**Kick-off: spider quadcopter**

A toy brand wants a radio-controlled quadcopter that looks like a tarantula, for its gift range. People buy it to startle friends indoors, so the look matters as much as the flying. We make it under contract: 50,000 a year, one version.

**Look**
- Eight legs, a swollen abdomen, jaws and feelers. Short black fur outside, with no fastening visible from above.
- A white light on the floor just ahead of the head.

**Flight**
- 0.13 hours' hovering per charge, a little under 8 minutes.
- Lift of at least 1.2 times the weight at every rotor, with the cell under load.
- It levels itself and holds its height.
- It obeys the brand's existing 2.4 GHz four-channel handset out to 50 m in the open.

**Limits**
- The brand's gift box leaves 210 x 150 x 55 mm, with the propellers fitted and at any angle.
- 80 g at most, ready to fly.

**Charging**
- The brand's USB lead gives 4.2 V and 0.3 A through a keyed two-pole connector: 1 mm contacts at 2 mm pitch.
- A full charge within 2.5 hours.
- No live contact within reach, and no rotor able to turn on charge.

**Use and abuse**
- Indoors, 5 to 35 °C.
- Any one foot stands a 5 N upward push.
- It survives a 0.5 m fall on to a wooden floor.
- A blocked rotor stops within 0.5 s, and the handset can stop all four.
- EN 71-1 and EN 62115 apply. A battery compartment opens only with a tool and sheds no loose parts.

**Means**
We have the usual toy maker's shop: presswork, printing, plastics and rubber moulding, turning, painting, foam cutting and assembly. Outside suppliers cover castings, wire forms, textiles, electronics, motors and cells.

The handset, the USB lead and the firmware are separate jobs.

## Design

**What the air asks for**

I size the lift for 74 g. My first estimate of the mass is 64 g, but the pieces add up to nearer 71 g, and the rings round the propellers add 3 g. Lift is cheapest from a large disc, so the propeller comes first.

The box and the legs put the rotors 70 mm apart across the front, 68 mm across the rear and 67 mm front to rear. A 65 mm propeller would leave 2 mm between discs. A 46 mm one needs about 55/46 = 1.2 times the power for the same lift, which cuts the hovering time from 7.3 to 6.1 minutes. I take 55 mm, which leaves 12 mm.

At full speed each rotor should lift 32 g, or 0.31 N. Through a 2,376 mm² disc that draws air at 7.4 m/s and ideally takes 2.3 W. With 55% of the shaft power doing useful work, it takes 4.2 W.

**Four motors hidden in the knees**

A separate cross of arms would carry the rotors well, but the spider would then show twelve limbs. So the front and rear legs carry the motors, each in an upright pod at the knee. All the legs are rigid.

A geared motor needs a wheel beside it. Even a 10 mm wheel makes the pod about 15 mm wide over a knee less than 9 mm wide. Direct drive keeps the pod's collar to 10.6 mm at the top.

The motor is an 8 x 20 mm coreless type with a winding of about 0.7 ohm. At 3.7 V it takes 1.8 A and gives 1.35 mN m at 30,000 rpm: 0.00135 x 3,142 rad/s = 4.2 W, as needed. Its limit of 2.5 A gives 1.9 mN m. Its own sleeve bearings guide the shaft, and their thrust washer takes the lift.

The motor is pushed up against a lip, so lift seats it. A cap clips on below. In a 0.5 m fall, taken to stop in 1.1 mm, a motor and propeller of 5.1 g pull with 0.0051 x 9.81 x 0.5 / 0.0011 = 23 N on average, and a springy stop peaks at about twice that. The cap's two square barbs then bear 46 / (2 x 2 x 0.4) = 29 MPa, against 40 MPa for ABS. The 1.1 mm is assumed and has to be measured. The motor can sink 0.3 mm, half of the 0.6 mm between hub and collar.

**The cell, between time and weight**

Hovering takes about 3.7 A, or 14 W. A 0.5 Ah cell, nine tenths used, gives 0.45 / 3.7 = 0.12 h, short of the 0.13 h asked. A 0.35 Ah cell would give 5.1 minutes. A 1.1 Ah cell would add about 16 g, break the 80 g limit and take 3.7 hours to charge.

At full throttle the motors take 7.2 A, and 10 A at their limit. The cell is rated at 12.5 A and its protection trips at 12 A.

A charging port would put a contact outside and let the rotors run on charge. Instead the cell comes out through a door in the belly and is plugged into the USB lead. The door has two hooks and one M2 screw. The screw's thread is run once through a 1.7 mm hole, and its 1.4 mm neck then keeps it in the door. Its mate is a brass insert, since it is undone for every charge.

**Eight legs on a crowded thorax**

Moulding the legs with the upper body would save screws. But the abdomen passes the rear thighs with little more than room for two layers of fur, and the mould would need a thin steel blade there. One broken leg would also scrap the body. So each leg is a piece of its own.

The front and middle legs have symmetrical outlines and roots: one mould serves both front places, and another all four middle places. The rear legs need two hands. Their roots are turned 20 degrees, because otherwise the tail of each saddle, 3.9 mm wide, would lie only 1.8 mm from its neighbour's, centre to centre.

A leg is a channel open underneath, which draws straight from the mould and hides the motor leads. The barb windows in the motor sleeves need side cores. Walls run from 1.6 mm at the root to 1.0 mm in the foot. The rear leg is the worst case: 5 N x 71.3 mm = 357 N mm on a root section of 13 mm³ gives 27 MPa. ABS yields at about 40 MPa.

Each root is a saddle over a post and a cross rib of the lower shell. The same 5 N tips the saddle about its tail and pulls on its 1.7 mm screw with 5 x 77 / 4.6 = 84 N. Over 4.2 mm of thread that is 4 MPa.

**Fur and thin shells**

At 50,000 a year, injection moulding suits every rigid plastic piece. A thermoformed shell would be light, but could not carry the screw bosses. The shells are ABS, about 1 mm thick, and meet at z = 18 mm. All their openings can be formed by steel that draws straight up or down.

Sewn fur would bring loose pile near the blades. I use 0.5 mm nylon flock in sprayed glue, with fits and seats masked. The door's outer face is flocked too: bare, it would leave a patch of 29 x 49 mm on the belly. Openings for the legs leave 0.6 mm for it. The crown of the abdomen stands at 37 mm and the blades pass above 41 mm.

The propellers are moulded in nylon (PA6), in two hands, and pressed on 1 mm shafts with 0.04 mm of interference.

Open blades would strike fingers with their tips, so each propeller turns in a fixed ring of black ABS, 0.7 mm thick and 1.4 mm clear of it. Three spokes pass about 1 mm under the blades to a skirt, 12.2 mm across, that is pressed over the pod's collar. A ring weighs 0.75 g, and in the same fall it pulls on that fit with 0.00075 x 9.81 x 0.5 / 0.0011 = 3.3 N on average.

**Keeping the board quiet**

Hovering at 24,400 rpm shakes the frame at 407 Hz. The board carries the motion sensor, so it floats between foam rings on four posts, 0.3 mm clear of each. I expect it to ring at about 200 Hz, still to be tested.

A barometer holds the height, under a rubber hood that keeps out draught and light. The aerial is 31 mm of wire, a quarter wave at 2.4 GHz. Each motor has a transistor and a shunt, so that the controller can see a blocked rotor and stop all four after 0.3 s.

**Leads and the order of assembly**

Each pair of 0.6 mm motor leads leaves its cap, climbs into the thigh, passes under the root and ends in a keyed plug. The lamp's plug has three poles and fits no motor's socket.

1. Put insert, buffer foam and lamp in the lower shell.
2. Fit motor and cap to each rotor leg, set all the legs on their posts from above and screw them down.
3. Pass the board's lead for the cell through the bay's roof, screw down the board and plug in from above.
4. Lower the upper shell and put in its four screws from below.
5. Plug in the cell outside the bay, lay it in and close the door.
6. Press the rings on the collars, now that the upper shell is on, since it couldn't come down past them. Then press on the propellers.

A leg can be changed once the propellers, the rings and the upper shell are off, in that order. A motor needs its propeller and cap off, its plug pulled from the board and its leg lifted, since the plug does not fit through the groove under the root.

**Against the brief**

- **Volume, 50,000 a year:** not shown. Moulds and bought parts suit it, but the moulds' output has to be worked out. The fibre shooting is not in our shop and needs a supplier.
- **Box:** met. About 187 x 134 x 47.5 mm, with flock, rings and the swept propellers, in 210 x 150 x 55 mm.
- **Mass:** about 74 g by estimate, with the rings. That is only 6 g under 80 g, so it isn't shown until a flocked craft is weighed.
- **Hovering:** missed. 0.12 h, or 7.3 minutes, by calculation. It takes a cell of about 0.55 Ah, some 1.4 g heavier, but the rear rotors have no lift to spare for it. Cell, bay, balance and motors have to be worked out together, and the model still has the 0.5 Ah cell.
- **Lift:** about 97 g at 3.4 V, after losses to wash on legs, body and the rings' spokes. The centre of mass lies about 2.4 mm behind the rotors' middle, so the rear pair carries 54%. Its ratio is 48.5 / 40 = 1.2, with no margin. The balance or the motors must give it one. To be tested.
- **Levelling, height, handset, 50 m range:** to be tested with the firmware.
- **Charging time:** 0.5 / 0.3 = 1.7 hours plus the taper. To be tested.
- **Live contacts, rotors on charge:** met, as the cell is charged off the craft, and its own contacts lie in 1 mm holes of its plug. Their 2 mm pitch is the USB lead's; the key is to be tried on that lead.
- **Look and lamp:** met but for the four rings, which stay bare black plastic, since pile has no place beside the blades; the brand has still to be asked about them. The lamp, 17 mm up and tilted 45 degrees, points at the floor 9 mm ahead of the jaws. The door's outer face is flocked, with only the skids, the windows under the hooks and the screw's seat masked. The collars are masked at their slots and where the rings cover their tops and sides. Leg and board screws lie under the upper shell, and the others enter from below.
- **Foot load:** 27 MPa at the worst leg by calculation. The ribs and the 1 mm roof that carry the roots, and the twist that the foot puts on the turned rear roots, are to be tested.
- **0.5 m fall:** to be tested, and the main doubt. The fall brings 0.36 J. The belly has only 3.2 mm of clearance, so it will strike, and the door screw's head stands 0.5 mm below the skids and strikes first. The skids, now 1.2 mm high, must outreach the 1.7 mm head, or the head be sunk.
- **Blocked rotor and stop:** 0.3 s set. To be tested.
- **5 to 35 °C:** to be tested. A motor can runs about 40 K over the air by estimate. In a 35 °C room that is 75 °C, and the creep of the ABS that grips it has to be worked out.
- **EN 71-1, EN 62115:** to be tested. The blades are the point most at risk: the rings guard their tips, but a finger can still reach them from above, and from below between the spokes. A closer guard or softer blades must be designed before release. The rings' hold on the collars is to be tested too.
- **Compartment:** met. It needs a screwdriver, and the screw, its 2 mm thread behind a 1.7 mm hole, stays in the door, which comes off whole.

design.py (build123d, millimetres) builds the pieces and their assembly, and ends with product, the parts list, where each made piece names the folder of its shop programs. Its other words: bodies: what moves as one, the first standing still; joins: how the copies of a body hold; joints: a tree, each at 0 in the pose drawn; holds_by: the pair that keeps a setting, or hand, or load; stops: copies that meet at the end of a range; cables: drawn only; order: each copy with the way it comes from, and how far; show: about six seconds of the product at work; yearly: how many are made in a year; spec: the ratings, loads, sizes and flows of such a product; drives: what moves each axis; balances: it walks, flies, swims or balances. Part 1 of 2:

FILE: design.py
"""Spider quadcopter: a flocked toy with eight fixed legs, four of which carry a motor and a propeller."""
import functools
import math
from bisect import bisect
from itertools import accumulate
from typing import NamedTuple

from build123d import *


# The head points to -y, so the craft's own left is +x.
# The sizes are the bare mouldings'; 0.5 mm of flock and its glue come on top. Seams, roots, the keel's rim, the door's skids, windows and screw seat, the pods' slots, their collars where the rings sit, and the sleeves under the caps are masked.
FLOCK_ROOM = 0.6  # left for each flocked face that passes another piece
WALL = 1
DRAFT = 1
SHELL_DRAFT = 2.5
PLAY = 0.1
SEAM_Z = 18  # where the two shells meet


class Dome(NamedTuple):
    """A swelling of the body: half its outline at the seam, its crown, and (height, fullness) above and below the seam."""
    half: list
    crown_y: float
    upper: tuple
    lower: tuple


THORAX = Dome([(0, 7.5), (7.5, 6.3), (13, 2.3), (16.3, -4.5), (17.2, -13), (16.5, -21.5), (13.7, -28.7), (7.7, -32.9), (0, -34)], -13, (12, 2.7), (4.5, 3.2))
# The abdomen's shoulders keep inside the rear thighs, with room for the flock of both, so that the upper shell comes straight down
ABDOMEN = Dome([(0, 2), (4.2, 3.3), (8, 7), (11.6, 11.8), (14.6, 16), (18.4, 21.3), (21.7, 26.6), (22.9, 31.3), (21.4, 37.2), (17, 43.3), (9.3, 48.3), (0, 49.8)], 28, (19, 2), (10, 2.2))
EYES = Dome([(0, -24.2), (3.7, -25.3), (5.2, -28), (3.7, -30.9), (0, -32)], -28, (10.7, 4), ())  # the low mound at the front of the thorax
JAWS = Dome([(0, -25), (4, -26), (6.6, -29), (7.3, -33), (7.3, -36.5), (6.6, -39.3), (5.1, -41.3), (3.2, -42), (1.4, -41.7), (0, -41.4)], -34, (5.8, 2.8), (3.8, 2.8))
FEELER = Dome([(0, 8.5), (2.7, 7.3), (4.1, 4.2), (4.4, 0), (4.1, -4.3), (2.8, -7.4), (0, -8.5)], 0, (5, 2.2), (3, 2.2))
FEELER_AT, FEELER_SPLAY = (11.9, -35.8), 17.5


class Leg(NamedTuple):
    """A channel, open underneath. Rows along its rim: out from the middle plane, height, slope, width, depth, offset to the side."""
    rows: tuple
    pod: float = 0  # how far out its motor stands
    turn: float = 0  # its root is turned so far away from its neighbour's

    @property
    def root(self):
        return self.rows[0][0]


FRONT_ROTOR, REAR_ROTOR = (35, -33.5), (34, 33.5)
FRONT_HEADING, REAR_HEADING = -29.7, 54.2
MIDDLE_LINES = [(-11.1, -5.5), (-9.5, 17.5)]  # where a leg's line crosses the middle plane, and its heading
FRONT_LINE = (FRONT_ROTOR[1] - FRONT_ROTOR[0] * math.tan(math.radians(FRONT_HEADING)), FRONT_HEADING)
REAR_LINE = (REAR_ROTOR[1] - REAR_ROTOR[0] * math.tan(math.radians(REAR_HEADING)), REAR_HEADING)
ROOT_Z, ROOT_W, ROOT_H = 17, 7.6, 5
FRONT = Leg((
    (18.5, ROOT_Z, 47, ROOT_W, ROOT_H, 0),
    (26.3, 25.5, 42, 8.7, 4.7, 0),
    (36, 30.5, 11, 8.8, 4.5, 0),
    (45.5, 29.5, -26, 8.2, 4.6, 0),
    (54, 21.3, -54, 8, 4.3, 0),
    (61.7, 10, -53, 7.7, 3.8, 0),
    (68, 3.5, -36, 9.1, 3.4, 0),
    (78, 0, 0, 8.9, 3.1, 0),
    (84.3, 1.4, 23, 7, 2.8, 0),
    (89.8, 4.5, 33, 5.8, 2.6, 0),
), FRONT_ROTOR[0] / math.cos(math.radians(FRONT_HEADING)))
MIDDLE = Leg((
    (17.3, ROOT_Z, 44, ROOT_W, ROOT_H, 0),
    (27, 25.8, 39, 8.8, 4.7, 0),
    (37, 31.7, 17, 8.7, 4.3, 0),
    (47.5, 31.9, -20, 7.8, 4.5, 0),
    (58.3, 21.7, -55, 8.1, 4.4, 0),
    (65.4, 11, -54, 7.9, 3.8, 0),
    (72.5, 3.5, -36, 9.6, 3.4, 0),
    (83, 0, 0, 8.2, 3, 0),
    (88.2, 0.7, 15, 6.7, 2.8, 0),
    (93.3, 2.6, 24, 5.8, 2.6, 0),
))
REAR = Leg((
    (19.7, ROOT_Z, 41, ROOT_W, ROOT_H, 0),
    (32, 26.2, 29, 8.3, 4.7, 0),
    (47, 30.6, 6, 8.6, 4.4, 0),
    (62, 28.7, -24, 8.2, 4.6, 0),
    (71.3, 20.5, -54, 8, 4.3, 0.6),
    (77.5, 9.7, -58, 7.7, 3.8, 1.3),
    (82.7, 3.2, -38, 9.2, 3.4, 1.8),
    (91, 0, 0, 8.8, 3.1, 2.2),
    (96, 0.7, 16, 7.2, 2.8, 2.4),
    (101.3, 2.8, 26, 5.8, 2.6, 2.6),
), REAR_ROTOR[0] / math.cos(math.radians(REAR_HEADING)), 20)
LEG_WALL = 1  # in the foot
LEG_WALLS = [(-8, 1.6), (0, 1.6), (20, 1.4), (45, 1.15), (60, LEG_WALL), (110, LEG_WALL)]  # along the rim from the root, and the wall there
LEG_SINK = 1  # the oval section's middle lies this far under the rim, which gives the flanks their draft
RIB_T, RIB_SLANT = 0.9, 28
SHIN_RIBS, THIGH_RIBS = (13, 20, 28, 36.5, 45), (52, 58.5, 65, 72, 79, 86, 93)  # measured along the rim from the toe
CLIP_FROM_ROOT, CLIP_GAP = 6, 1.8
TOE = 3.6  # length of the rounded tip

# Leg roots: a saddle that sits over a post and a rib of the lower shell and is screwed to the post. It bears about 8 N at the foot, as the thigh does
HIP_IN, BULKHEAD_IN = 2, 1.2  # the channel and its hollow end this far inside the leg's first row
NECK_W, NECK_H, NECK_L = 5.6, 5.3, 4  # through the thorax's skirt
SADDLE_FACE, SADDLE_EYE, SADDLE_TAIL = 1.1, 3.8, 8.4  # from the hip inward
SADDLE_W, SADDLE_TAIL_W, SADDLE_ROOF = 5.8, 3.9, 1.8
BEAM_T, BEAM_Z, BEAM_KNEE = 1.2, 21.4, SADDLE_TAIL + 0.9  # a rib runs from each left post to the right one, and the saddles lie on its top
LEG_SCREW_D, LEG_SCREW_L, LEG_PILOT_D, LEG_CLEAR_D, LEG_POST_D = 1.7, 6, 1.3, 1.9, 3.4
GROOVE_L, GROOVE_W = 3.8, 2.8  # the motor's leads pass under the neck

# Motor pods
MOTOR_D, MOTOR_L, MOTOR_Z = 8, 20, 38  # 8 x 20 coreless motor and the height of its front face
MOTOR_SHAFT, MOTOR_SHAFT_OUT, MOTOR_NOSE, MOTOR_LEAD_GAP = 1, 5, 3, 1.6
MOTOR_LIMIT_AMPS = 2.5  # the most that the controller lets through
MOTOR_END_Z = MOTOR_Z - MOTOR_L
SEAT_D, SEAT_L, BORE_D, BORE_DRAFT = MOTOR_D - 0.05, 2.8, MOTOR_D + 0.05, 0.5  # press fit for the can, and the clear bore under it
CRUSH_D, CRUSH_R = MOTOR_D - 0.2, 0.4  # four crush ribs grip the can's upper half whatever the mould shrinks
POD_D, POD_TOP_Z, POD_EDGE, POD_MOUTH_D = 10.6, 39, 0.9, 3.8
POD_SLIT_W, POD_SLIT_H = 1.4, 4
TUBE_D, TUBE_END_Z = 10.3, MOTOR_END_Z + 1  # the can's end stands out of the sleeve, and the cap centres it
AIR_W, AIR_TOP_Z = 5, 27.8  # two slots, under thigh and shin, lay the can bare to the propeller's wash
CAP_D, CAP_Z, CAP_H, CAP_EDGE, CAP_SLOT_W = 12.5, 14.2, 8.6, 1, 3.4
CAP_FOOT_D, CAP_FOOT_H, CAP_VENT_D = 7.6, 1.6, 5.2
BARB_W, BARB_GRIP, BARB_PLAY, CATCH_Z = 2, 0.4, 0.2, TUBE_END_Z + 2.2  # two square barbs on slit tongues clip the cap into windows of the sleeve, and bear the motor in a hard landing
BARB_IN, BARB_LAND, TONGUE_SLIT = 28, 0.2, 1  # a barb's lead-in to the pod's axis, and its nose: a thumb puts the cap on, and a fingernail lifts each tongue to take it off

PROP_D, PROP_PITCH, BLADE_ANGLE_MAX, BLADE_CAMBER = 55, 26, 22, 0.03
HUB_D, HUB_H, HUB_NOSE, HUB_Z = 4.1, 7.4, 2.7, 39.6
HUB_BORE_D, HUB_BORE_L = MOTOR_SHAFT - 0.04, MOTOR_Z + MOTOR_SHAFT_OUT - HUB_Z  # push fit on the 1 mm shaft, for which the motor's maker asks 0.03 to 0.05
DIMPLE_D, DIMPLE_H = 0.7, 0.15
BLADE_ROOT_Z, BLADE_TIP_Z = 2.9, 4.5
# Radius, chord and greatest thickness; the tip is no thinner, since nylon fills no less
BLADE = [(0.6, 2.6, 1.1), (2, 3.3, 1.1), (5, 5.1, 0.9), (9, 6.4, 0.8), (14, 7.1, 0.75), (19, 6.9, 0.7), (23, 5.9, 0.7), (26, 3.9, 0.7), (27.1, 2.2, 0.7), (PROP_D / 2, 1, 0.65)]
# The aerofoil's share of that thickness at cosine-spaced places, from the round nose to the trailing edge, which ends 0.2 thick
AEROFOIL = [0, 0.42, 0.72, 0.9, 1, 1, 1, 0.95, 0.88, 0.72, 0.5, 0.33, 0]

# A fixed ring guards the blades' tips; its heights are over the pod's collar, on which it sits
RING_GAP, RING_WALL, RING_FOOT_Z, RING_TOP_Z = 1.4, 0.7, 2.4, 6
RING_GRIP, RING_SKIRT, RING_HUB_WALL, RING_LIP, RING_EYE_D = 0.05, 2.9, 0.8, 1, 7.2  # the skirt is pressed over the collar, and ends above the knee's flock
SPOKE_W, SPOKE_H = 1.2, 1

# Screws of shells and board: 1.4 mm tapping screws
SCREW_D, SCREW_L, HEAD_WIDE, HEAD_HIGH = 1.4, 4, 1.9, 0.83  # a pan head's sizes over its thread's
WASHER_D, WASHER_T, SCREW_PITCH, TIP_ROOM = 4.2, 0.35, 0.45, 0.6  # the board's screws have a washer head
PILOT_D, PILOT_L, CLEAR_D, POST_D = 1.1, 3.8, 1.6, 3
WELL_D, WELL_BOSS_D, WELL_FLOOR, PILOT_STEP = 3.2, 5.2, 1.1, 0.8
SHELL_SCREWS = [(side * x, y, z) for x, y, z in ((6.2, -28, 19), (10.5, 40.3, 23)) for side in (1, -1)]  # z: where the two bosses meet

# Cell and its bay. The cell is taken out and unplugged to be charged: the USB lead takes its plug
CELL_T, CELL_W, CELL_L, CELL_BOARD = 7, 25, 37, 4  # 702535 pouch; the protection board is at the rear
PAD_T, PAD_W, PAD_L, PAD_R, PAD_SQUEEZE = 3, 20, 26, 2, 0.8  # soft foam on the door holds the cell up against the roof
BUFFER_H = 6  # a strip of the same foam lies between the cell and the front wall
BAY_W, BAY_FRONT, BAY_R, BAY_WALL, PLUG_ROOM = CELL_W + 1.4, -16, 1.5, 1.2, 7
CELL_Y = BAY_FRONT + PAD_T - PAD_SQUEEZE
BAY_REAR = CELL_Y + CELL_L + PLUG_ROOM
ROOF_Z = 16.1
BAY_TOP_Z = ROOF_Z - WALL
CELL_Z = BAY_TOP_Z - CELL_T
KEEL_Z = CELL_Z - PAD_T + PAD_SQUEEZE
ROOF_GAP_X, ROOF_GAP_L, ROOF_GAP_W = 4.5, 16, 5  # the board's lead comes down through it
HOOK_X, HOOK_W, HOOK_REACH, HOOK_T = 7.5, 4, 1.2, 1
SKID_W, SKID_H = 1.1, 1.2  # two skids under the bay's walls stiffen the door and take a belly landing
DOOR_SCREW_Y, DOOR_EAR_D = BAY_REAR + 3, 6
DOOR_SCREW_D, DOOR_PITCH, DOOR_NECK_D, DOOR_NECK_L, DOOR_HOLE_D = 2, 0.4, 1.4, 1.3, 1.7  # necked M2 screw: its thread is run through the smaller hole once, and stays in the door
INSERT_D, INSERT_L = 3, 3  # M2 brass insert, since the door is opened for every charge
VENT_W, VENT_L, VENT_X, VENT_Y = 1.3, 7, 4.8, 40.5

# Board and what stands on it; it lies in the abdomen, clear of the legs' screws
BOARD_Z, BOARD_T = 19.4, 0.8
BOARD_TOP_Z = BOARD_Z + BOARD_T
BOARD_HALF = [(8.9, 12.6), (13.2, 19), (13.2, 36.4), (6, 36.4), (6, 44.4)]
BOARD_R = 1
BOARD_SCREWS = [(side * 10, y) for y in (21, 33.3) for side in (1, -1)]
# Each screw seats on its post. The board floats between a soft foam ring above and one below, 0.3 clear of the post: it rings at about 200 Hz, half the rotors' rate
DAMPER_D, DAMPER_T, DAMPER_SQUEEZE = 5, 2, 0.5
SHOULDER_Z, BOARD_SCREW_Z = BOARD_Z - DAMPER_T + DAMPER_SQUEEZE, BOARD_TOP_Z + DAMPER_T - DAMPER_SQUEEZE
SWITCH_AT, SWITCH_L, SWITCH_W, SWITCH_H, SWITCH_PITCH = (0, 42.2), 8.5, 3.7, 3.5, 2.5
LEVER_X, LEVER_Y, LEVER_L, LEVER_TRAVEL = 2, 1.5, 8, 2
SOCKET_L, SOCKET_W, SOCKET_H, SOCKET_PITCH, SOCKET_PIN_D, SOCKET_FLOOR = 5.9, 4.5, 6, 2, 1, 1.2
PLUG_H = 10
CELL_SOCKET_AT = (7.8, BAY_REAR - SOCKET_L / 2 - 0.5, KEEL_Z + SOCKET_W / 2)  # it hangs on a lead from the board, and comes 14 mm out of the bay with the cell
CELL_PADS = [(0, CELL_SOCKET_AT[1] + side * SOCKET_PITCH / 2) for side in (1, -1)]
# Keyed sockets of 1.2 mm pitch, plugged from above; the lamp's has three poles, so that it takes no motor's plug
POLE_PITCH, HEADER_RIM, HEADER_L, HEADER_H, HEADER_WALL, HEADER_FLOOR, HEADER_PLUG_H = 1.2, 1.8, 4.5, 1.4, 0.5, 0.3, 1.3
MOTOR_POLES, LAMP_POLES, HEADER_GRIP = 2, 3, 0.04  # a plug is so much wider than its socket
MOTOR_SOCKETS = [(side * x, y, side * angle) for x, y, angle in ((5.9, 15.6, 0), (10.2, 27.15, 90)) for side in (1, -1)]
LAMP_SOCKET = (0, MOTOR_SOCKETS[0][1], 0)
LEAD_D, CELL_LEAD_D = 0.6, 1.2
AERIAL_AT, AERIAL_D, AERIAL_L, AERIAL_RISE = (-4.7, 39.2), 0.6, 31, 10
BAROMETER_AT, BAROMETER_ROOM, HOOD_WALL, HOOD_VENT = (4.3, 27.2), (2.8, 2.3, 1.15), 0.85, 0.6
LAMP_D, LAMP_FLANGE_D, LAMP_L, LAMP_PITCH, LAMP_LEG_L = 3, 3.8, 4.2, 2.54, 3.5  # T1 (3 mm) LED, its legs clipped
LAMP_Y, LAMP_Z, LAMP_TILT = -33.8, 17.4, 45  # front of its flange; it lights the floor just ahead
LAMP_SEAT_W, LAMP_WINDOW_L = 5.4, 5.3

UP = (Align.CENTER, Align.CENTER, Align.MIN)
DOWN = (Align.CENTER, Align.CENTER, Align.MAX)


def tan(degrees):
    return math.tan(math.radians(degrees))


def flow(marks, values, at):
    """A smooth curve through the values that never overshoots them."""
    rates = [(b - a) / (v - u) for a, b, u, v in zip(values, values[1:], marks, marks[1:])]
    slopes = [rates[0], *(2 * p * q / (p + q) if p * q > 0 else 0 for p, q in zip(rates, rates[1:])), rates[-1]]
    k = min(max(bisect(marks, at) - 1, 0), len(rates) - 1)
    step = marks[k + 1] - marks[k]
    t = (at - marks[k]) / step
    return (1 + 2 * t) * (1 - t) ** 2 * values[k] + t * t * (3 - 2 * t) * values[k + 1] + step * t * (1 - t) * ((1 - t) * slopes[k] - t * slopes[k + 1])


def peg(x, y, z0, z1, d, draft=0.5):
    """A round post or core pin from z0 to its tip at z1, where it is d across."""
    foot = d / 2 + abs(z1 - z0) * tan(draft)
    return Solid.make_cone(foot, d / 2, abs(z1 - z0), Plane((x, y, z0), z_dir=(0, 0, z1 - z0)))


def block(x, y, z0, z1, length, width, radius, draft=DRAFT):
    """A drafted block with round corners from z0 to z1; its sizes hold at z1."""
    grow = abs(z1 - z0) * tan(draft)
    with BuildPart() as part:
        for z, more in ((z0, grow), (z1, 0)):
            with BuildSketch(Plane((x, y, z))):
                RectangleRounded(length + 2 * more, width + 2 * more, radius + more)
        loft(ruled=True)
    return part.solid()


def beside(points, gaps):
    """The points of a path, each moved level to its left by its gap."""
    runs = [Vector(a.Y - b.Y, b.X - a.X) for a, b in zip(points, points[1:])]
    lefts = [next(run for run in runs[k:] if run.length > 1e-6).normalized() for k in range(len(runs))]
    return [p + (a + b) * (gap / (1 + a.dot(b))) for p, gap, a, b in zip(points, gaps, [lefts[0], *lefts], [*lefts, lefts[-1]])]


# ---------------------------------------------------------------- body


def dome(form, way, wall=0.0):
    """One swelling above (way 1) or below (-1) the seam; with wall, the room inside it."""
    height, full = form.upper if way > 0 else form.lower
    height -= wall
    rim = Edge.make_spline([(x, y, 0) for x, y in form.half] + [(-x, y, 0) for x, y in form.half[-2:0:-1]], periodic=True)
    count = 20 if form in (FEELER, EYES) else 40
    crown = Vector(0, form.crown_y, 0)
    inward = Vector(0, 0, math.copysign(wall, form.half[0][1] - form.half[-1][1]))
    ring = [rim.position_at(u) + rim.tangent_at(u).cross(inward) - crown for u in ((k + 1) % count / count for k in range(count))]
    reach = sum(p.length for p in ring) / count
    turns = [k * math.pi / 2 / 600 for k in range(600)]
    fine = [(math.cos(t) ** (2 / full) * (1 - tan(SHELL_DRAFT) * height / reach * math.sin(t) ** (2 / full)), height * math.sin(t) ** (2 / full)) for t in turns]
    fine = [p for p in fine if p[0] > 0.03]
    run = [0, *accumulate(math.hypot((b[0] - a[0]) * reach, b[1] - a[1]) for a, b in zip(fine, fine[1:]))]
    levels = [[flow(run, column, run[-1] * (k / 15) ** 1.25) for column in zip(*fine)] for k in range(16)]
    return Solid.make_loft([Wire([Edge.make_spline([crown + p * size + Vector(0, 0, SEAM_Z + way * z) for p in ring], periodic=True, parameters=list(range(count + 1)))]) for size, z in levels])


@functools.cache
def body(way, wall=0.0):
    """Thorax, abdomen, jaws, feelers and eye mound on one side of the seam."""
    feeler = dome(FEELER, way, wall)
    feelers = [Location((side * FEELER_AT[0], FEELER_AT[1], 0), side * FEELER_SPLAY) * feeler for side in (1, -1)]
    return dome(THORAX, way, wall).fuse(dome(ABDOMEN, way, wall), dome(JAWS, way, wall), *feelers, *([dome(EYES, way, wall)] if way > 0 else []))


def leg_place(line, side):
    y, heading = line
    return Location((0, y, 0), heading if side > 0 else 180 - heading)


def hip(leg, side=1):
    """Where a leg's channel ends and its saddle begins."""
    return Location((leg.root - HIP_IN, 0, 0), -side * leg.turn)


LINES = ((FRONT, FRONT_LINE), (MIDDLE, MIDDLE_LINES[0]), (MIDDLE, MIDDLE_LINES[1]), (REAR, REAR_LINE))
LEGS = [(leg, leg_place(line, side)) for leg, line in LINES for side in (1, -1)]
NOTCHES = [(place * Pos(leg.root - WALL / 2, 0, ROOT_Z)).position for leg, place in LEGS]
HIPS = [leg_place(line, side) * hip(leg, side) for leg, line in LINES for side in (1, -1)]
LEG_SCREWS = [(at * Pos(-SADDLE_EYE, 0, BEAM_Z + SADDLE_ROOF)).position for at in HIPS]


@functools.cache
def upper_arches():
    """The openings for the eight legs in the thorax's skirt."""
    return [place * channel(leg, [-4, -2, 0, 2, 4, 6], [-FLOCK_ROOM] * 6) for leg, place in LEGS]


@functools.cache
def upper_room():
    with BuildPart() as room:
        add(body(1, WALL))
        add([peg(x, y, SEAM_Z + ABDOMEN.upper[0], z, POST_D) for x, y, z in SHELL_SCREWS], mode=Mode.SUBTRACT)  # screw bosses
        add([peg(x, y, z - 1, z + PILOT_L + 3, PILOT_D - 0.08) for x, y, z in SHELL_SCREWS])  # cored nearly to the wall
    return room.part


def make_upper_shell():
    with BuildPart() as shell:
        add(body(1))
        add(upper_room(), mode=Mode.SUBTRACT)
        add(upper_arches(), mode=Mode.SUBTRACT)
    return shell.part


BAY_Y, BAY_L = (BAY_FRONT + BAY_REAR) / 2, BAY_REAR - BAY_FRONT
LAMP_PLACE = Location((0, LAMP_Y, LAMP_Z), (180 - LAMP_TILT, 0, 0))


@functools.cache
def lower_skin():
    """The belly, with the keel that holds the cell."""
    with BuildPart() as skin:
        add(body(-1))
        add(block(0, BAY_Y, SEAM_Z, KEEL_Z, BAY_W + 2 * BAY_WALL, BAY_L + 2 * BAY_WALL, BAY_R + BAY_WALL))
        add(peg(0, DOOR_SCREW_Y, KEEL_Z + 3.3, KEEL_Z, DOOR_EAR_D - 0.3, DRAFT))
    return skin.part


def leg_beam(left, right):
    """The posts of a left and a right leg, and the rib that ties them across the thorax."""
    line = [(at * Pos(-reach, 0, 0)).position for at, reach in ((left, SADDLE_EYE), (left, BEAM_KNEE), (right, BEAM_KNEE), (right, SADDLE_EYE))]
    foot = ROOF_Z - 4
    with BuildPart() as beam:
        for z in (foot, BEAM_Z):
            half = BEAM_T / 2 + (BEAM_Z - z) * tan(0.5)
            with BuildSketch(Plane.XY.offset(z)):
                Polygon(*((p.X, p.Y) for p in beside(line, [-half] * 4) + beside(line, [half] * 4)[::-1]), align=None)
        loft(ruled=True)
        for p in (line[0], line[-1]):
            post = peg(p.X, p.Y, foot, BEAM_Z, LEG_POST_D)
            add(post.chamfer(0.25, None, [post.edges().sort_by(Axis.Z)[-1]]))
    return beam.solid()


@functools.cache
def lower_posts():
    """What rises above the seam: the legs' posts and ribs, the board's posts, and those that meet the upper shell."""
    return [
        *(leg_beam(left, right) for left, right in zip(HIPS[::2], HIPS[1::2])),
        *(peg(x, y, KEEL_Z + 3, SHOULDER_Z, DAMPER_D - 0.6).fuse(peg(x, y, SHOULDER_Z, BOARD_SCREW_Z, POST_D - 0.04)) for x, y in BOARD_SCREWS),
        *(peg(x, y, KEEL_Z, z + PILOT_STEP, WELL_BOSS_D) for x, y, z in SHELL_SCREWS),
    ]


def lamp_cradle():
    with BuildPart() as cradle:
        add(block(0, LAMP_Y, LAMP_Z - 4, LAMP_Z + 0.4, LAMP_SEAT_W, 5, 0.4))
        split(bisect_by=Plane(LAMP_PLACE))  # the flange bears on this slope
    return cradle.solid()


def lamp_trough():
    """The lamp lies in it, and shines out where it breaks through the jaws' floor."""
    r = (LAMP_D + 2 * PLAY) / 2
    with BuildPart() as trough:
        with BuildSketch(Plane(LAMP_PLACE).offset(-0.3)):
            with BuildLine():
                ThreePointArc((-r, -0.1), (0, -r), (r, -0.1))
                Polyline((r, -0.1), (r + 0.2, 6), (-r - 0.2, 6), (-r, -0.1))
            make_face()
        extrude(amount=9)
        split(bisect_by=Plane((0, LAMP_Y - LAMP_WINDOW_L, LAMP_Z - 3), z_dir=(0, 1, tan(2))))
    return trough.solid()


@functools.cache
def lower_room():
    with BuildPart() as room:
        add(body(-1, WALL))
        add(block(0, BAY_Y, KEEL_Z, ROOF_Z, BAY_W + 2 * BAY_WALL - 0.3, BAY_L + 2 * BAY_WALL - 0.3, BAY_R + BAY_WALL - 0.15), mode=Mode.SUBTRACT)  # the bay's walls and roof
        add([peg(0, DOOR_SCREW_Y, KEEL_Z, KEEL_Z + INSERT_L + TIP_ROOM + WALL, DOOR_EAR_D - 0.8), lamp_cradle()], mode=Mode.SUBTRACT)
        add(lower_posts(), mode=Mode.SUBTRACT)
    return room.part


@functools.cache
def lower_recesses():
    """What opens upward: pilot holes, sockets for the upper bosses, the legs' notches with the leads' grooves, the lamp's trough, and the windows over the door's ledges."""
    return [
        *(peg(p.X, p.Y, BEAM_Z + 1, p.Z - LEG_SCREW_L - TIP_ROOM, LEG_PILOT_D) for p in LEG_SCREWS),
        *(peg(x, y, BOARD_SCREW_Z + 1, ROOF_Z, PILOT_D - 0.08) for x, y in BOARD_SCREWS),
        *(peg(x, y, z + 2, z, POST_D + 3 * PLAY, 2) for x, y, z in SHELL_SCREWS),
        *(place * block(leg.root - 1, 0, SEAM_Z + 0.5, ROOT_Z, 5.2, ROOT_W + 3 * PLAY, 0.2, 2) for leg, place in LEGS),
        *(peg(at.X, at.Y, SEAM_Z + 0.5, ROOT_Z, 3.4, 2) for at in ((a + b) / 2 for a, b in zip(NOTCHES[2:], NOTCHES[4:]))),  # one notch takes the three rear legs of a side
        *(place * block(leg.root - BULKHEAD_IN, 0, SEAM_Z, ROOF_Z, GROOVE_L, GROOVE_W, 0.4, 2) for leg, place in LEGS if leg.pod),
        *(block(side * HOOK_X, BAY_FRONT + HOOK_REACH / 2 + 0.05, ROOF_Z + 0.5, KEEL_Z + HOOK_T, HOOK_W + 0.8, HOOK_REACH + 0.3, 0.1, 0.6) for side in (1, -1)),
        lamp_trough(),
    ]


@functools.cache
def lower_pockets():
    """What opens downward: the cell's bay, the screws' wells, the openings for the cell's lead and the switch, and the barometer's vents."""
    with BuildPart() as bay:
        add(block(0, BAY_Y, KEEL_Z - 1, BAY_TOP_Z, BAY_W - 0.3, BAY_L - 0.3, BAY_R - 0.15))
        add([block(side * HOOK_X, BAY_FRONT + HOOK_REACH - 1, KEEL_Z + HOOK_T, KEEL_Z, HOOK_W + 0.4, 2, 0.2) for side in (1, -1)], mode=Mode.SUBTRACT)  # ledges for the door's hooks
        add([block(side * BAY_W / 2, CELL_Y + CELL_L + 2 * PLAY + RIB_T / 2, ROOF_Z, CELL_Z, 7, RIB_T, 0.2, 0.6) for side in (1, -1)], mode=Mode.SUBTRACT)  # rear stops, behind the protection board
    return [
        bay.solid(),
        peg(0, DOOR_SCREW_Y, KEEL_Z - 1, KEEL_Z + INSERT_L + TIP_ROOM, INSERT_D - 0.06),
        *(peg(x, y, KEEL_Z, z - WELL_FLOOR, WELL_D - 0.2) for x, y, z in SHELL_SCREWS),
        *(peg(x, y, z - 2, z + 0.5, CLEAR_D) for x, y, z in SHELL_SCREWS),
        *(peg(x, y, KEEL_Z, BAY_TOP_Z, DAMPER_D - 0.8 - 2 * WALL) for x, y in BOARD_SCREWS if y > BAY_REAR),  # core out the board's tall posts
        block(ROOF_GAP_X, CELL_SOCKET_AT[1] + 0.3, BAY_TOP_Z - 1, ROOF_Z + 0.2, ROOF_GAP_L, ROOF_GAP_W, 0.6),
        block(*SWITCH_AT, KEEL_Z, SEAM_Z - 3, LEVER_X + LEVER_TRAVEL + 2, LEVER_Y + 1, 0.4),
        *(block(side * VENT_X, VENT_Y, KEEL_Z, SEAM_Z - 3, VENT_W, VENT_L, 0.5) for side in (1, -1)),
    ]


def make_lower_shell():
    with BuildPart() as shell:
        add(lower_skin())
        add(lower_room(), mode=Mode.SUBTRACT)
        add([post.split(Plane.XY.offset(SEAM_Z)) for post in lower_posts()])
        add(lower_pockets(), mode=Mode.SUBTRACT)
        add(lower_recesses(), mode=Mode.SUBTRACT)
    return shell.part


HOOK_Y = BAY_FRONT + HOOK_REACH + 2 * PLAY  # front of the hooks' stems


def door_windows():
    """The openings under the hooks' noses."""
    return [block(side * HOOK_X, HOOK_Y - HOOK_REACH / 2 - 0.05, -WALL - 1, HOOK_T + PLAY, HOOK_W + 0.2, HOOK_REACH + 0.1, 0.1, 0.6) for side in (1, -1)]


def make_cell_door():
    with BuildPart() as door:
        with BuildSketch(Plane.XY) as outline:
            with Locations((0, BAY_Y)):
                RectangleRounded(BAY_W + 2 * BAY_WALL, BAY_L + 2 * BAY_WALL, BAY_R + BAY_WALL)
            with Locations((0, DOOR_SCREW_Y - 1)):
                SlotOverall(DOOR_EAR_D + 2, DOOR_EAR_D, rotation=90)
        extrude(amount=-WALL, taper=3)
        add([block(side * HOOK_X, HOOK_Y - HOOK_REACH / 2 + HOOK_T / 2, 0, 2 * HOOK_T + PLAY, HOOK_W, HOOK_REACH + HOOK_T, 0.2) for side in (1, -1)])  # hooks
        add([block(side * (BAY_W / 2 - 0.7), BAY_FRONT + 3.2, 0, 1.2, 1, 3, 0.3) for side in (1, -1)])  # guides between the bay's walls
        add([block(side * (BAY_W + SKID_W / 2) / 2, BAY_Y, -WALL, -WALL - SKID_H, SKID_W, BAY_L - 2 * BAY_R, 0.5, 3) for side in (1, -1)])  # skids
        add(door_windows(), mode=Mode.SUBTRACT)
        with Locations((0, DOOR_SCREW_Y)):
            Hole(DOOR_HOLE_D / 2)
    return door.part


# ---------------------------------------------------------------- legs


def heading(degrees):
    return Vector(math.cos(math.radians(degrees)), 0, math.sin(math.radians(degrees)))


@functools.cache
def rim_line(leg):
    return Edge.make_spline([(s, 0, z) for s, z, *_ in leg.rows], [heading(row[2]) for row in leg.rows], scale=False)


def station(leg, along):
    """A point of the rim, so far along it from the root; the way it runs there; and the leg's width and depth."""
    rim = rim_line(leg)
    length, chords = rim.length, [0, *accumulate(math.dist(a[:2], b[:2]) for a, b in zip(leg.rows, leg.rows[1:]))]
    marks = [-10, *(c * length / chords[-1] for c in chords)]
    width, depth, aside = (flow(marks, [row[k] for row in (leg.rows[0], *leg.rows)], along) for k in (3, 4, 5))
    on = min(max(along, 0), length)
    way = rim.tangent_at(on / length)
    return rim.position_at(on / length) + way * (along - on) + Vector(0, aside, 0), way, width, depth


def channel(leg, distances, walls, sizes=None):
    """The leg's solid through half ovals square to its rim, each set in by its wall."""
    sections = []
    for along, wall, size in zip(distances, walls, sizes or [1] * len(distances)):
        at, way, width, depth = station(leg, along)
        up, across = Vector(-way.Z, 0, way.X), Vector(0, 1, 0)
        high = depth + LEG_SINK
        wide = width / 2 / math.sqrt(1 - (LEG_SINK / high) ** 2)
        high, wide = (high - wall) * size, (wide - wall) * size
        arch = [at + across * wide * math.cos(k * math.pi / 10) + up * (high * math.sin(k * math.pi / 10) - LEG_SINK) for k in range(11)]
        ends = [up * high * math.pi / 10, up * -high * math.pi / 10]
        sections.append(Wire([Edge.make_spline(arch, ends, parameters=list(range(11)), scale=False), Edge.make_line(arch[-1], arch[0])]))
    return Solid.make_loft(sections)


@functools.cache
def limb(leg, hollow=False):
    """A whole leg from its hip to its rounded toe, or the hollow in it."""
    wall = LEG_WALL if hollow else 0
    end = rim_line(leg).length - TOE
    run = [end - back for back in (4.2, 2.4, 1, 0)]
    steps = round((run[0] + 6) / 2.6)
    turns = [math.radians(a) for a in (13, 26, 39, 52, 64, 76)]
    distances = [-6 - wall + (run[0] + 6 + wall) * k / steps for k in range(steps)] + run
    sizes = [1] * len(distances) + [math.cos(t) for t in turns]
    distances += [end + (TOE - wall) * math.sin(t) for t in turns]
    whole = channel(leg, distances, [flow(*zip(*LEG_WALLS), along) if hollow else 0 for along in distances], sizes)
    return whole.split(Plane((leg.root - (BULKHEAD_IN if hollow else HIP_IN), 0, ROOT_Z), z_dir=(1, 0, -tan(DRAFT))))


def leg_underside(leg, wide=14):
    """All that lies under the leg's rim and saddle."""
    rim = rim_line(leg)
    toe = rim.position_at(1)
    past = toe + rim.tangent_at(1) * 14
    corners = [toe, past, (past.X, 0, -12), (-4, 0, -12), (-4, 0, ROOT_Z), rim.position_at(0)]
    outline = Wire([rim, *(Edge.make_line(a, b) for a, b in zip(corners, corners[1:]))])
    return Solid.extrude(Pos(0, -wide, 0) * Face(outline), Vector(0, 2 * wide, 0))


def saddle(leg):
    """The leg's root: an oval neck, and behind it a block that narrows between its neighbours."""
    half = [(-SADDLE_FACE, SADDLE_W / 2), (-SADDLE_EYE, SADDLE_W / 2), (-SADDLE_TAIL, SADDLE_TAIL_W / 2)]
    with BuildPart() as part:
        with BuildSketch(Plane.YZ.offset(-SADDLE_FACE - 0.5)):
            with Locations((0, ROOT_Z - 0.5)):
                Ellipse(NECK_W / 2, NECK_H + 0.5)
        extrude(amount=NECK_L)
        split(bisect_by=Plane.XY.offset(ROOT_Z - 0.2))
        with BuildSketch(Plane.XY.offset(ROOT_Z - 0.5)):
            Polygon(*half, *((x, -y) for x, y in half[::-1]), align=None)
        extrude(amount=BEAM_Z + SADDLE_ROOF - ROOT_Z + 0.5, taper=0.6)
        add(peg(-SADDLE_EYE, 0, BEAM_Z + SADDLE_ROOF + 1, BEAM_Z - 1, LEG_CLEAR_D), mode=Mode.SUBTRACT)
    return hip(leg) * part.solid()


def saddle_room(leg):
    """The socket for the post and the slot for its rib: they place the leg, and keep it there until it is screwed."""
    socket = peg(-SADDLE_EYE, 0, ROOT_Z - 1, BEAM_Z, LEG_POST_D + 2 * PLAY)
    slot = block(-(SADDLE_EYE + BEAM_KNEE) / 2, 0, ROOT_Z - 1, BEAM_Z, BEAM_KNEE - SADDLE_EYE, BEAM_T + 2 * PLAY, 0.2, 0.5)
    return hip(leg) * socket.fuse(slot)


def pod_collar(leg):
    """The split collar that stands out of the knee and grips the motor."""
    with BuildPart() as collar:
        add(peg(leg.pod, 0, MOTOR_END_Z + 6, POD_TOP_Z, POD_D, DRAFT))
        fillet(collar.edges().sort_by(Axis.Z)[-1], POD_EDGE)
    return collar.solid()


def pod_openings(leg):
    return [peg(leg.pod, 0, POD_TOP_Z + 1, MOTOR_Z, POD_MOUTH_D, 3), block(leg.pod, 0, POD_TOP_Z + 1, POD_TOP_Z - POD_SLIT_H, POD_SLIT_W, POD_D + 4, 0.2)]


def pod_tube(leg):
    """The sleeve under the knee."""
    with BuildPart() as tube:
        add(peg(leg.pod, 0, MOTOR_Z - 3, TUBE_END_Z, TUBE_D, BORE_DRAFT))
        chamfer(tube.edges().sort_by(Axis.Z)[0], 0.2)
    return tube.solid()


def pod_bore(leg):
    seat_z = MOTOR_Z - SEAT_L
    mouth = BORE_D / 2 + (seat_z - TUBE_END_Z) * tan(BORE_DRAFT)
    with BuildPart() as bore:
        with BuildSketch(Plane.XZ.shift_origin((leg.pod, 0, 0))):
            Polygon((0, TUBE_END_Z - 0.3), (mouth + 0.3, TUBE_END_Z - 0.3), (mouth, TUBE_END_Z + 0.3), (BORE_D / 2, seat_z - 0.4),
                    (SEAT_D / 2, seat_z), (SEAT_D / 2, MOTOR_Z), (0, MOTOR_Z), align=None)
        revolve(axis=Axis((leg.pod, 0, 0), (0, 0, 1)))
        with Locations((leg.pod, 0, MOTOR_Z)), PolarLocations(CRUSH_D / 2 + CRUSH_R, 4, 45):
            with Locations(Rot(0, -BORE_DRAFT, 0) * Pos(0, 0, 1)):
                Cylinder(CRUSH_R, MOTOR_L + 2, align=DOWN, mode=Mode.SUBTRACT)
        add(block(leg.pod, 0, TUBE_END_Z - 1, AIR_TOP_Z, TUBE_D + 0.8, AIR_W, 0.2, 0.6))  # air slots
    return bore.solid()


def pod_windows(leg):
    """Where the cap's barbs catch, on either flank of the sleeve."""
    height = CAP_Z + CAP_H - CATCH_Z
    return [Solid.make_box(BARB_W + 0.3, 3, height, Plane((leg.pod - BARB_W / 2 - 0.15, side * TUBE_D / 2 - 1.5, CATCH_Z))) for side in (1, -1)]


def leg_ribs(leg):
    """Slanting ribs brace the channel; a motor leg's thigh has only a pair of cheeks, which guide the leads."""
    length, ribs = rim_line(leg).length, []
    for k, back in enumerate(SHIN_RIBS if leg.pod else SHIN_RIBS + THIGH_RIBS):
        at = station(leg, length - back)[0]
        ribs.append(Location((at.X, at.Y, 0), RIB_SLANT * (-1) ** k) * block(0, 0, at.Z + 12, at.Z - 6, RIB_T, 13, 0.2, 0.6))
    if leg.pod:
        at = station(leg, CLIP_FROM_ROOT)[0]
        ribs += [block(at.X, side * (CLIP_GAP / 2 + 3), at.Z + 7, at.Z - 1, RIB_T, 6, 0.2, 0.6) for side in (1, -1)]
    return ribs


@functools.cache
def leg_hollow(leg):
    return limb(leg, hollow=True).cut(*leg_ribs(leg), *([pod_tube(leg)] if leg.pod else []))


def make_leg(leg):
    with BuildPart() as part:
        add(limb(leg))
        add(saddle(leg))
        if leg.pod:
            add(pod_collar(leg))
        add(leg_underside(leg), mode=Mode.SUBTRACT)
        add([leg_hollow(leg), saddle_room(leg)], mode=Mode.SUBTRACT)
        if leg.pod:
            add(pod_tube(leg))
            add([pod_bore(leg), *pod_openings(leg), *pod_windows(leg)], mode=Mode.SUBTRACT)
    return part.part


def make_front_leg():
    return make_leg(FRONT)


def make_middle_leg():
    return make_leg(MIDDLE)


@functools.cache
def make_left_rear_leg():
    return make_leg(REAR)


def make_right_rear_leg():
    leg = make_left_rear_leg()
    with BuildPart() as part:
        mirror(leg, about=Plane.XZ)
    return part.part


CAP_SEAT_R, CAP_FLOOR = TUBE_D / 2 + PLAY / 2, CAP_FOOT_H + WALL
BARB_R = TUBE_D / 2 - BARB_GRIP
BARB_Z = CATCH_Z - CAP_Z + PLAY  # a barb's ledge


def cap_slots():
    """The slot that lets the motor's leads out toward the body, and a slit on each side of the two tongues."""
    aside = (BARB_W + TONGUE_SLIT) / 2 + 0.25
    slits = [block(x, y, CAP_H + 1, CAP_FLOOR + 0.8, TONGUE_SLIT, 3, 0.2) for x in (aside, -aside) for y in (CAP_SEAT_R, -CAP_SEAT_R)]
    return [block(-CAP_D / 2, 0, CAP_H + 1, WALL + PLAY, CAP_D - 2, CAP_SLOT_W, 0.2), *slits]


def cap_windows():
    """The openings in the floor under the barbs."""
    inside = peg(0, 0, -1, CAP_H, 2 * CAP_SEAT_R + 0.06)
    return [block(0, side * CAP_SEAT_R, -1, BARB_Z + PLAY, BARB_W + 1, 2, 0.1, 0.5) & inside for side in (1, -1)]


def make_pod_cap():
    seat, foot, vent = CAP_SEAT_R, CAP_FOOT_D / 2, CAP_VENT_D / 2
    lean, heel, land = (CAP_H - CAP_FOOT_H) * tan(0.6), seat + 0.1, BARB_Z + BARB_LAND
    with BuildPart() as cap:
        with BuildSketch(Plane.XZ) as half:
            Polygon((vent, 0), (foot, 0), (foot + 0.1, CAP_FOOT_H), (CAP_D / 2 - lean, CAP_FOOT_H), (CAP_D / 2, CAP_H), (seat + 0.25, CAP_H), (seat + 0.03, CAP_H - 0.3),
                    (seat - 0.02, CAP_FLOOR), (vent + 0.05, CAP_FLOOR), align=None)
            fillet(half.vertices().sort_by_distance((CAP_D / 2, CAP_FOOT_H))[0], CAP_EDGE)
            fillet(half.vertices().sort_by_distance((foot, 0))[0], CAP_EDGE / 2)
        revolve(axis=Axis.Z)
        for length, z in ((2.2, MOTOR_END_Z - BARB_PLAY), (seat - MOTOR_D / 2 - 0.05, TUBE_END_Z - BARB_PLAY)):  # stepped ribs back up and centre the motor
            add([Rot(0, 0, angle) * block(seat + 0.15 - length / 2, 0, CAP_FLOOR - 0.1, z - CAP_Z, length + 0.3, 1 if length > 1.5 else 0.9, 0.2) for angle in (0, 132, -132)])
        add([*cap_slots(), *cap_windows()], mode=Mode.SUBTRACT)
        with BuildSketch(Plane.XZ.rotated((0, 0, -math.degrees(BARB_W / TUBE_D)))):
            Polygon((BARB_R, BARB_Z), (heel + 0.2, BARB_Z), (heel, land + (heel - BARB_R) / tan(BARB_IN)), (BARB_R, land), align=None)
        barb = revolve(axis=Axis.Z, revolution_arc=2 * math.degrees(BARB_W / TUBE_D), mode=Mode.PRIVATE)
        add([Rot(0, 0, angle) * barb for angle in (90, -90)])
    return cap.part


# ---------------------------------------------------------------- propellers


def camber(radius, across):
    """Height of the blade's middle surface; +y is the leading edge of a blade that points to +x."""
    slope = PROP_PITCH / (2 * math.pi) / math.hypot(radius, PROP_PITCH / (2 * math.pi) / tan(BLADE_ANGLE_MAX) * math.exp(-(radius / 15) ** 2))
    return BLADE_ROOT_Z + (BLADE_TIP_Z - BLADE_ROOT_Z) * radius / (PROP_D / 2) + slope * across - BLADE_CAMBER * across ** 2


def blade():
    radii, chords, thicknesses = zip(*BLADE)
    sections = []
    for radius in (0.6, 2, 3.5, 5, 7, 9, 11, 13, 15, 17, 19, 21, 22.8, 24.3, 25.4, 26.2, 26.8, 27.2, PROP_D / 2):
        chord, thick = flow(radii, chords, radius), flow(radii, thicknesses, radius)
        points = []
        for k in (*range(-6, 12), *range(-12, -6)):
            across, swell = chord / 2 * math.cos(k * math.pi / 12), math.copysign(AEROFOIL[abs(k)], k)
            points.append((radius, across, camber(radius, across) + thick / 2 * swell))
        sections.append(Wire([Edge.make_spline(points, periodic=True, parameters=list(range(25)))]))
    return Solid.make_loft(sections)


@functools.cache
def make_anticlockwise_propeller():
    r, waist, shoulder = HUB_D / 2, BLADE_ROOT_Z, HUB_H - HUB_NOSE
    one = blade()
    with BuildPart() as propeller:
        with BuildSketch(Plane.XZ):
            with BuildLine():
                Polyline((r - (shoulder - waist) * tan(DRAFT), shoulder), (r, waist), (r - waist * tan(DRAFT), 0), (HUB_BORE_D / 2 + 0.25, 0), (HUB_BORE_D / 2, 0.3), (HUB_BORE_D / 2, HUB_BORE_L),
                         (0, HUB_BORE_L), (0, HUB_H - DIMPLE_H), (DIMPLE_D / 2 - 0.05, HUB_H - DIMPLE_H), (DIMPLE_D / 2, HUB_H))
                Spline((DIMPLE_D / 2, HUB_H), (r - (shoulder - waist) * tan(DRAFT), shoulder), tangents=((1, -0.12), (0.03, -1)), tangent_scalars=(0.9, 1.3))
            make_face()
        revolve(axis=Axis.Z)
        add([one, Rot(0, 0, 180) * one])
    return propeller.part


def make_clockwise_propeller():
    other = make_anticlockwise_propeller()
    with BuildPart() as propeller:
        mirror(other, about=Plane.XZ)
    return propeller.part


def make_propeller_ring():
    """A fixed ring round the blades' tips. Three spokes pass under the blades to a skirt that grips the pod's collar."""
    eye, bore, hub, inner = RING_EYE_D / 2, (POD_D - RING_GRIP) / 2, POD_D / 2 + RING_HUB_WALL, PROP_D / 2 + RING_GAP
    lean, spread = RING_SKIRT * tan(DRAFT), (RING_TOP_Z - RING_FOOT_Z) * tan(0.5)
    with BuildPart() as spoke:
        for x, low in ((hub - RING_HUB_WALL / 2, -0.2), (inner + RING_WALL / 2 + 0.05, RING_FOOT_Z + 0.1)):
            with BuildSketch(Plane.YZ.offset(x)):
                Polygon((-SPOKE_W / 2, low), (SPOKE_W / 2, low), (SPOKE_W / 2 - 0.02, low + SPOKE_H), (0.02 - SPOKE_W / 2, low + SPOKE_H), align=None)
        loft(ruled=True)
    one = spoke.solid()
    with BuildPart() as ring:
        with BuildSketch(Plane.XZ):
            Polygon((eye, 0), (bore, 0), (bore + lean, -RING_SKIRT), (hub - lean, -RING_SKIRT), (hub, 0), (hub - 0.02, RING_LIP), (eye + 0.02, RING_LIP), align=None)
        revolve(axis=Axis.Z)
        add([Rot(0, 0, angle) * one for angle in (60, 180, 300)])
        with BuildSketch(Plane.XZ):
            Polygon((inner, RING_FOOT_Z), (inner + RING_WALL + 2 * spread, RING_FOOT_Z), (inner + RING_WALL + spread, RING_TOP_Z), (inner + spread, RING_TOP_Z), align=None)
        revolve(axis=Axis.Z)
    return ring.part


# ---------------------------------------------------------------- board and soft pieces

AERIAL_HOLE_D, CELL_HOLE_D, PIN_HOLE_D, BOARD_HOLE_D = 0.7, 1.2, 0.9, 3.6


def make_control_board():
    with BuildPart() as board:
        with BuildSketch() as outline:
            Polygon(*BOARD_HALF, *((-x, y) for x, y in BOARD_HALF[::-1]), align=None)
            fillet(outline.vertices(), BOARD_R)
        extrude(amount=BOARD_T)
        with Locations(*BOARD_SCREWS):
            Hole(BOARD_HOLE_D / 2)
        with Locations(AERIAL_AT):
            Hole(AERIAL_HOLE_D / 2)
        with Locations(*CELL_PADS):
            Hole(CELL_HOLE_D / 2)
        with Locations(SWITCH_AT), GridLocations(SWITCH_PITCH, 0, 3, 1):
            Hole(PIN_HOLE_D / 2)
    return board.part


def make_board_damper():
    with BuildPart() as damper:
        with BuildSketch():
            Circle(DAMPER_D / 2)
            Circle(POST_D / 2, mode=Mode.SUBTRACT)
        extrude(amount=DAMPER_T)
    return damper.part


def make_cell_pad():
    with BuildPart() as pad:
        with BuildSketch():
            RectangleRounded(PAD_W, PAD_L, PAD_R)
        extrude(amount=PAD_T)
    return pad.part


def make_cell_buffer():
    with BuildPart() as buffer:
        with BuildSketch():
            RectangleRounded(PAD_W, BUFFER_H, PAD_R)
        extrude(amount=PAD_T)
    return buffer.part


def hood_vent():
    return block(0, BAROMETER_ROOM[1] / 2 + HOOD_WALL / 2, -0.2, HOOD_VENT / 2, HOOD_VENT, 2 * HOOD_WALL, 0.1)


def make_barometer_hood():  # keeps draught and light off the sensor
    length, width, height = BAROMETER_ROOM
    with BuildPart() as hood:
        add(block(0, 0, 0, height + HOOD_WALL, length + 2 * HOOD_WALL, width + 2 * HOOD_WALL, HOOD_WALL + 0.2))
        fillet(hood.edges().group_by(Axis.Z)[-1], 0.5)
        add(block(0, 0, 0, height, length, width, 0.2), mode=Mode.SUBTRACT)
        add(hood_vent(), mode=Mode.SUBTRACT)
    return hood.part


# ---------------------------------------------------------------- bought parts


def make_screw(d, length, washer=False, neck=False):
    with BuildPart() as screw:
        Cylinder(d * HEAD_WIDE / 2, d * HEAD_HIGH, align=UP)
        fillet(screw.edges().sort_by(Axis.Z)[-1], 0.5)
        if washer:
            Cylinder(WASHER_D / 2, WASHER_T, align=UP)
        Cylinder(d / 2, length, align=DOWN)
        chamfer(screw.edges().sort_by(Axis.Z)[0], 0.3)
        if neck:
            with BuildSketch():
                Circle(d)
                Circle(DOOR_NECK_D / 2, mode=Mode.SUBTRACT)
            extrude(amount=-DOOR_NECK_L, mode=Mode.SUBTRACT)
        with Locations((0, 0, d * HEAD_HIGH)):  # cross recess
            Box(d, d / 4, d / 2, align=DOWN, mode=Mode.SUBTRACT)
            Box(d / 4, d, d / 2, align=DOWN, mode=Mode.SUBTRACT)
    return screw.part


def make_door_insert():
    with BuildPart() as insert:
        Cylinder(INSERT_D / 2, INSERT_L, align=DOWN)
        Hole(DOOR_SCREW_D / 2)
    return insert.part


def make_motor_can():
    with BuildPart() as can:
        Cylinder(MOTOR_D / 2, MOTOR_L, align=DOWN)
        fillet(can.edges().group_by(Axis.Z)[-1], 0.4)
        Cylinder(MOTOR_NOSE / 2, 0.5, align=UP)  # front bearing
        with Locations((0, 0, -MOTOR_L)):
            Cylinder(MOTOR_D / 2 - 0.5, 0.8, mode=Mode.SUBTRACT)  # the brush cap lies inside the rim
        with Locations((0, 0, 0.5)):
            Cylinder(MOTOR_SHAFT / 2 + 0.03, MOTOR_L - 1.5, align=DOWN, mode=Mode.SUBTRACT)
    return can.part


def make_motor_shaft():
    with BuildPart() as shaft:
        with Locations((0, 0, MOTOR_SHAFT_OUT)):
            Cylinder(MOTOR_SHAFT / 2, MOTOR_SHAFT_OUT + MOTOR_L - 3, align=DOWN)
        chamfer(shaft.edges().group_by(Axis.Z)[-1], 0.1)
    return shaft.part


def make_cell():
    with BuildPart() as cell:
        with Locations((0, (CELL_L - CELL_BOARD) / 2, 0)):
            Box(CELL_W, CELL_L - CELL_BOARD, CELL_T, align=UP)
        fillet(cell.edges().filter_by(Axis.Y), CELL_T * 0.3)
        chamfer(cell.faces().sort_by(Axis.Y)[0].edges(), 0.4)
    return cell.part


def make_cell_protection():
    with BuildPart() as tape:
        with Locations((0, CELL_L - CELL_BOARD / 2, CELL_T / 2)):
            Box(CELL_W - 1.5, CELL_BOARD, CELL_T * 0.8)
        fillet(tape.edges().filter_by(Axis.X), 0.8)
    return tape.part


PLUG_NOSE = (SOCKET_L - 1.2, SOCKET_W - 1.2)

def make_cell_socket():
    with BuildPart() as socket:
        Box(SOCKET_L, SOCKET_W, SOCKET_H, align=DOWN)
        with Locations((0, 0, -SOCKET_FLOOR)):
            Box(*PLUG_NOSE, SOCKET_H, align=DOWN, mode=Mode.SUBTRACT)
        with Locations((0, -SOCKET_W / 2, -SOCKET_FLOOR - 1)):
            Box(1.2, 2, SOCKET_H, align=DOWN, mode=Mode.SUBTRACT)  # keyway
        with Locations(*((side * SOCKET_PITCH / 2, 0, -SOCKET_FLOOR - 3) for side in (1, -1))):
            Cylinder(SOCKET_PIN_D / 2, 3, align=UP)
    return socket.part


def make_cell_plug():
    with BuildPart() as plug:
        Box(*PLUG_NOSE, PLUG_H, align=DOWN)
        with Locations((0, 0, -PLUG_H)):
            Box(SOCKET_L - 0.1, SOCKET_W, 1, align=UP)  # collar for the fingers
        with Locations((0, -SOCKET_W / 2 + 0.4, -PLUG_H)):
            Box(1, 0.8, PLUG_H - 1.2, align=UP)  # key
        with GridLocations(SOCKET_PITCH, 0, 2, 1):
            Hole(SOCKET_PIN_D / 2, 3.5)
    return plug.part


def header_width(poles):
    return poles * POLE_PITCH + HEADER_RIM


def make_lead_plug(poles, grip=HEADER_GRIP):
    """Its leads leave toward -y. Two ears at the back and a key on one of them let it in one way only."""
    width = header_width(poles) - 2 * HEADER_WALL + grip
    with BuildPart() as plug:
        with BuildSketch():
            with Locations((0, -HEADER_WALL / 2)):
                Rectangle(width - HEADER_WALL, HEADER_L - HEADER_WALL)
            with Locations((0, HEADER_L / 2 - HEADER_WALL)):
                Rectangle(width, HEADER_L / 2, align=(Align.CENTER, Align.MAX))
            with Locations((-width / 2, HEADER_L / 2 - HEADER_WALL)):
                Rectangle(HEADER_WALL, HEADER_WALL, align=(Align.MIN, Align.MIN))
        extrude(amount=HEADER_PLUG_H)
    return plug.part


def make_lead_socket(poles):
    plug = make_lead_plug(poles, grip=0)
    with BuildPart() as socket:
        Box(header_width(poles), HEADER_L, HEADER_H, align=UP)
        with Locations((0, 0, HEADER_FLOOR)):
            add(plug, mode=Mode.SUBTRACT)
    return socket.part


def make_switch_body():  # its pins are clipped after soldering
    with BuildPart() as switch:
        Box(SWITCH_L, SWITCH_W, SWITCH_H, align=DOWN)
        with Locations((0, 0, -SWITCH_H)):
            Box(LEVER_X + LEVER_TRAVEL, LEVER_Y + 0.2, 2, mode=Mode.SUBTRACT)
        with GridLocations(SWITCH_PITCH, 0, 3, 1):
            Box(0.6, 0.4, BOARD_T + 0.8, align=UP)
    return switch.part


def make_switch_lever():
    with BuildPart() as lever:
        with Locations((-LEVER_TRAVEL / 2, 0, -SWITCH_H + 0.95)):
            Box(LEVER_X, LEVER_Y, LEVER_L + 0.95, align=DOWN)
    return lever.part


def make_lamp():
    with BuildPart() as lamp:
        Cylinder(LAMP_D / 2, LAMP_L, align=UP)
        fillet(lamp.edges().sort_by(Axis.Z)[-1], LAMP_D / 2 - 0.05)
        Cylinder(LAMP_FLANGE_D / 2, 1, align=DOWN)
        with GridLocations(LAMP_PITCH, 0, 2, 1):
            Box(0.5, 0.5, LAMP_LEG_L, align=DOWN)
    return lamp.part


def make_aerial():  # a quarter wave at 2.4 GHz
    foot = Vector(0, 0, -BOARD_T - 0.5)
    with BuildPart() as aerial:
        with BuildLine() as line:
            FilletPolyline(foot, (0, 0, AERIAL_RISE), (0, AERIAL_RISE - AERIAL_L, AERIAL_RISE), radius=1.8)
        with BuildSketch(Plane(foot)):
            Circle(AERIAL_D / 2)
        sweep(path=line.line)
    return aerial.part


# ---------------------------------------------------------------- assembly

# Name, place, sense seen from above, and the angle at which its blades stand
ROTORS = [
    ("front left", *FRONT_ROTOR, -1, -21),
    ("front right", -FRONT_ROTOR[0], FRONT_ROTOR[1], 1, 44),
    ("rear left", *REAR_ROTOR, 1, 28),
    ("rear right", -REAR_ROTOR[0], REAR_ROTOR[1], -1, -18),
]
POD_LEGS = [(leg, place) for leg, place in LEGS if leg.pod]


def on_board(x, y, angle=0, lift=0):
    return Location((x, y, BOARD_TOP_Z + lift), angle)


CELL_SOCKET_PLACE = Location(Plane(CELL_SOCKET_AT, x_dir=(0, 1, 0), z_dir=(1, 0, 0)))
LOW_Z, HIGH_Z, ABREAST = (ROOF_Z + ROOT_Z) / 2, BEAM_Z + LEAD_D, LEAD_D / 2 + 0.03  # leads run under the saddles or over the ribs, in pairs


def laid(corners, d):
    """A lead's way: straight runs between the corners, joined by bends of three diameters' radius."""
    points, radius = [Vector(corner) for corner in corners], 3.1 * d
    ways = [(b - a).normalized() for a, b in zip(points, points[1:])]
    stops = [(points[0], ways[0])]
    for corner, before, after in zip(points[1:], ways, ways[1:]):
        cut = radius * tan(before.get_angle(after) / 2)
        stops += [(corner - before * cut, before), (corner + after * cut, after)]
    stops.append((points[-1], ways[-1]))
    return [["frame", list(at), list(way)] for k, (at, way) in enumerate(stops) if k in (0, len(stops) - 1) or (at - stops[k - 1][0]).length > 0.3]


def into_plug(socket, reach):
    """A corner so far in front of a socket, and the leads' end in its plug."""
    return [(on_board(*socket, HEADER_FLOOR + HEADER_PLUG_H / 2) * Pos(0, y, 0)).position for y in (-HEADER_L / 2 - reach, 0.3 - HEADER_L / 2)]
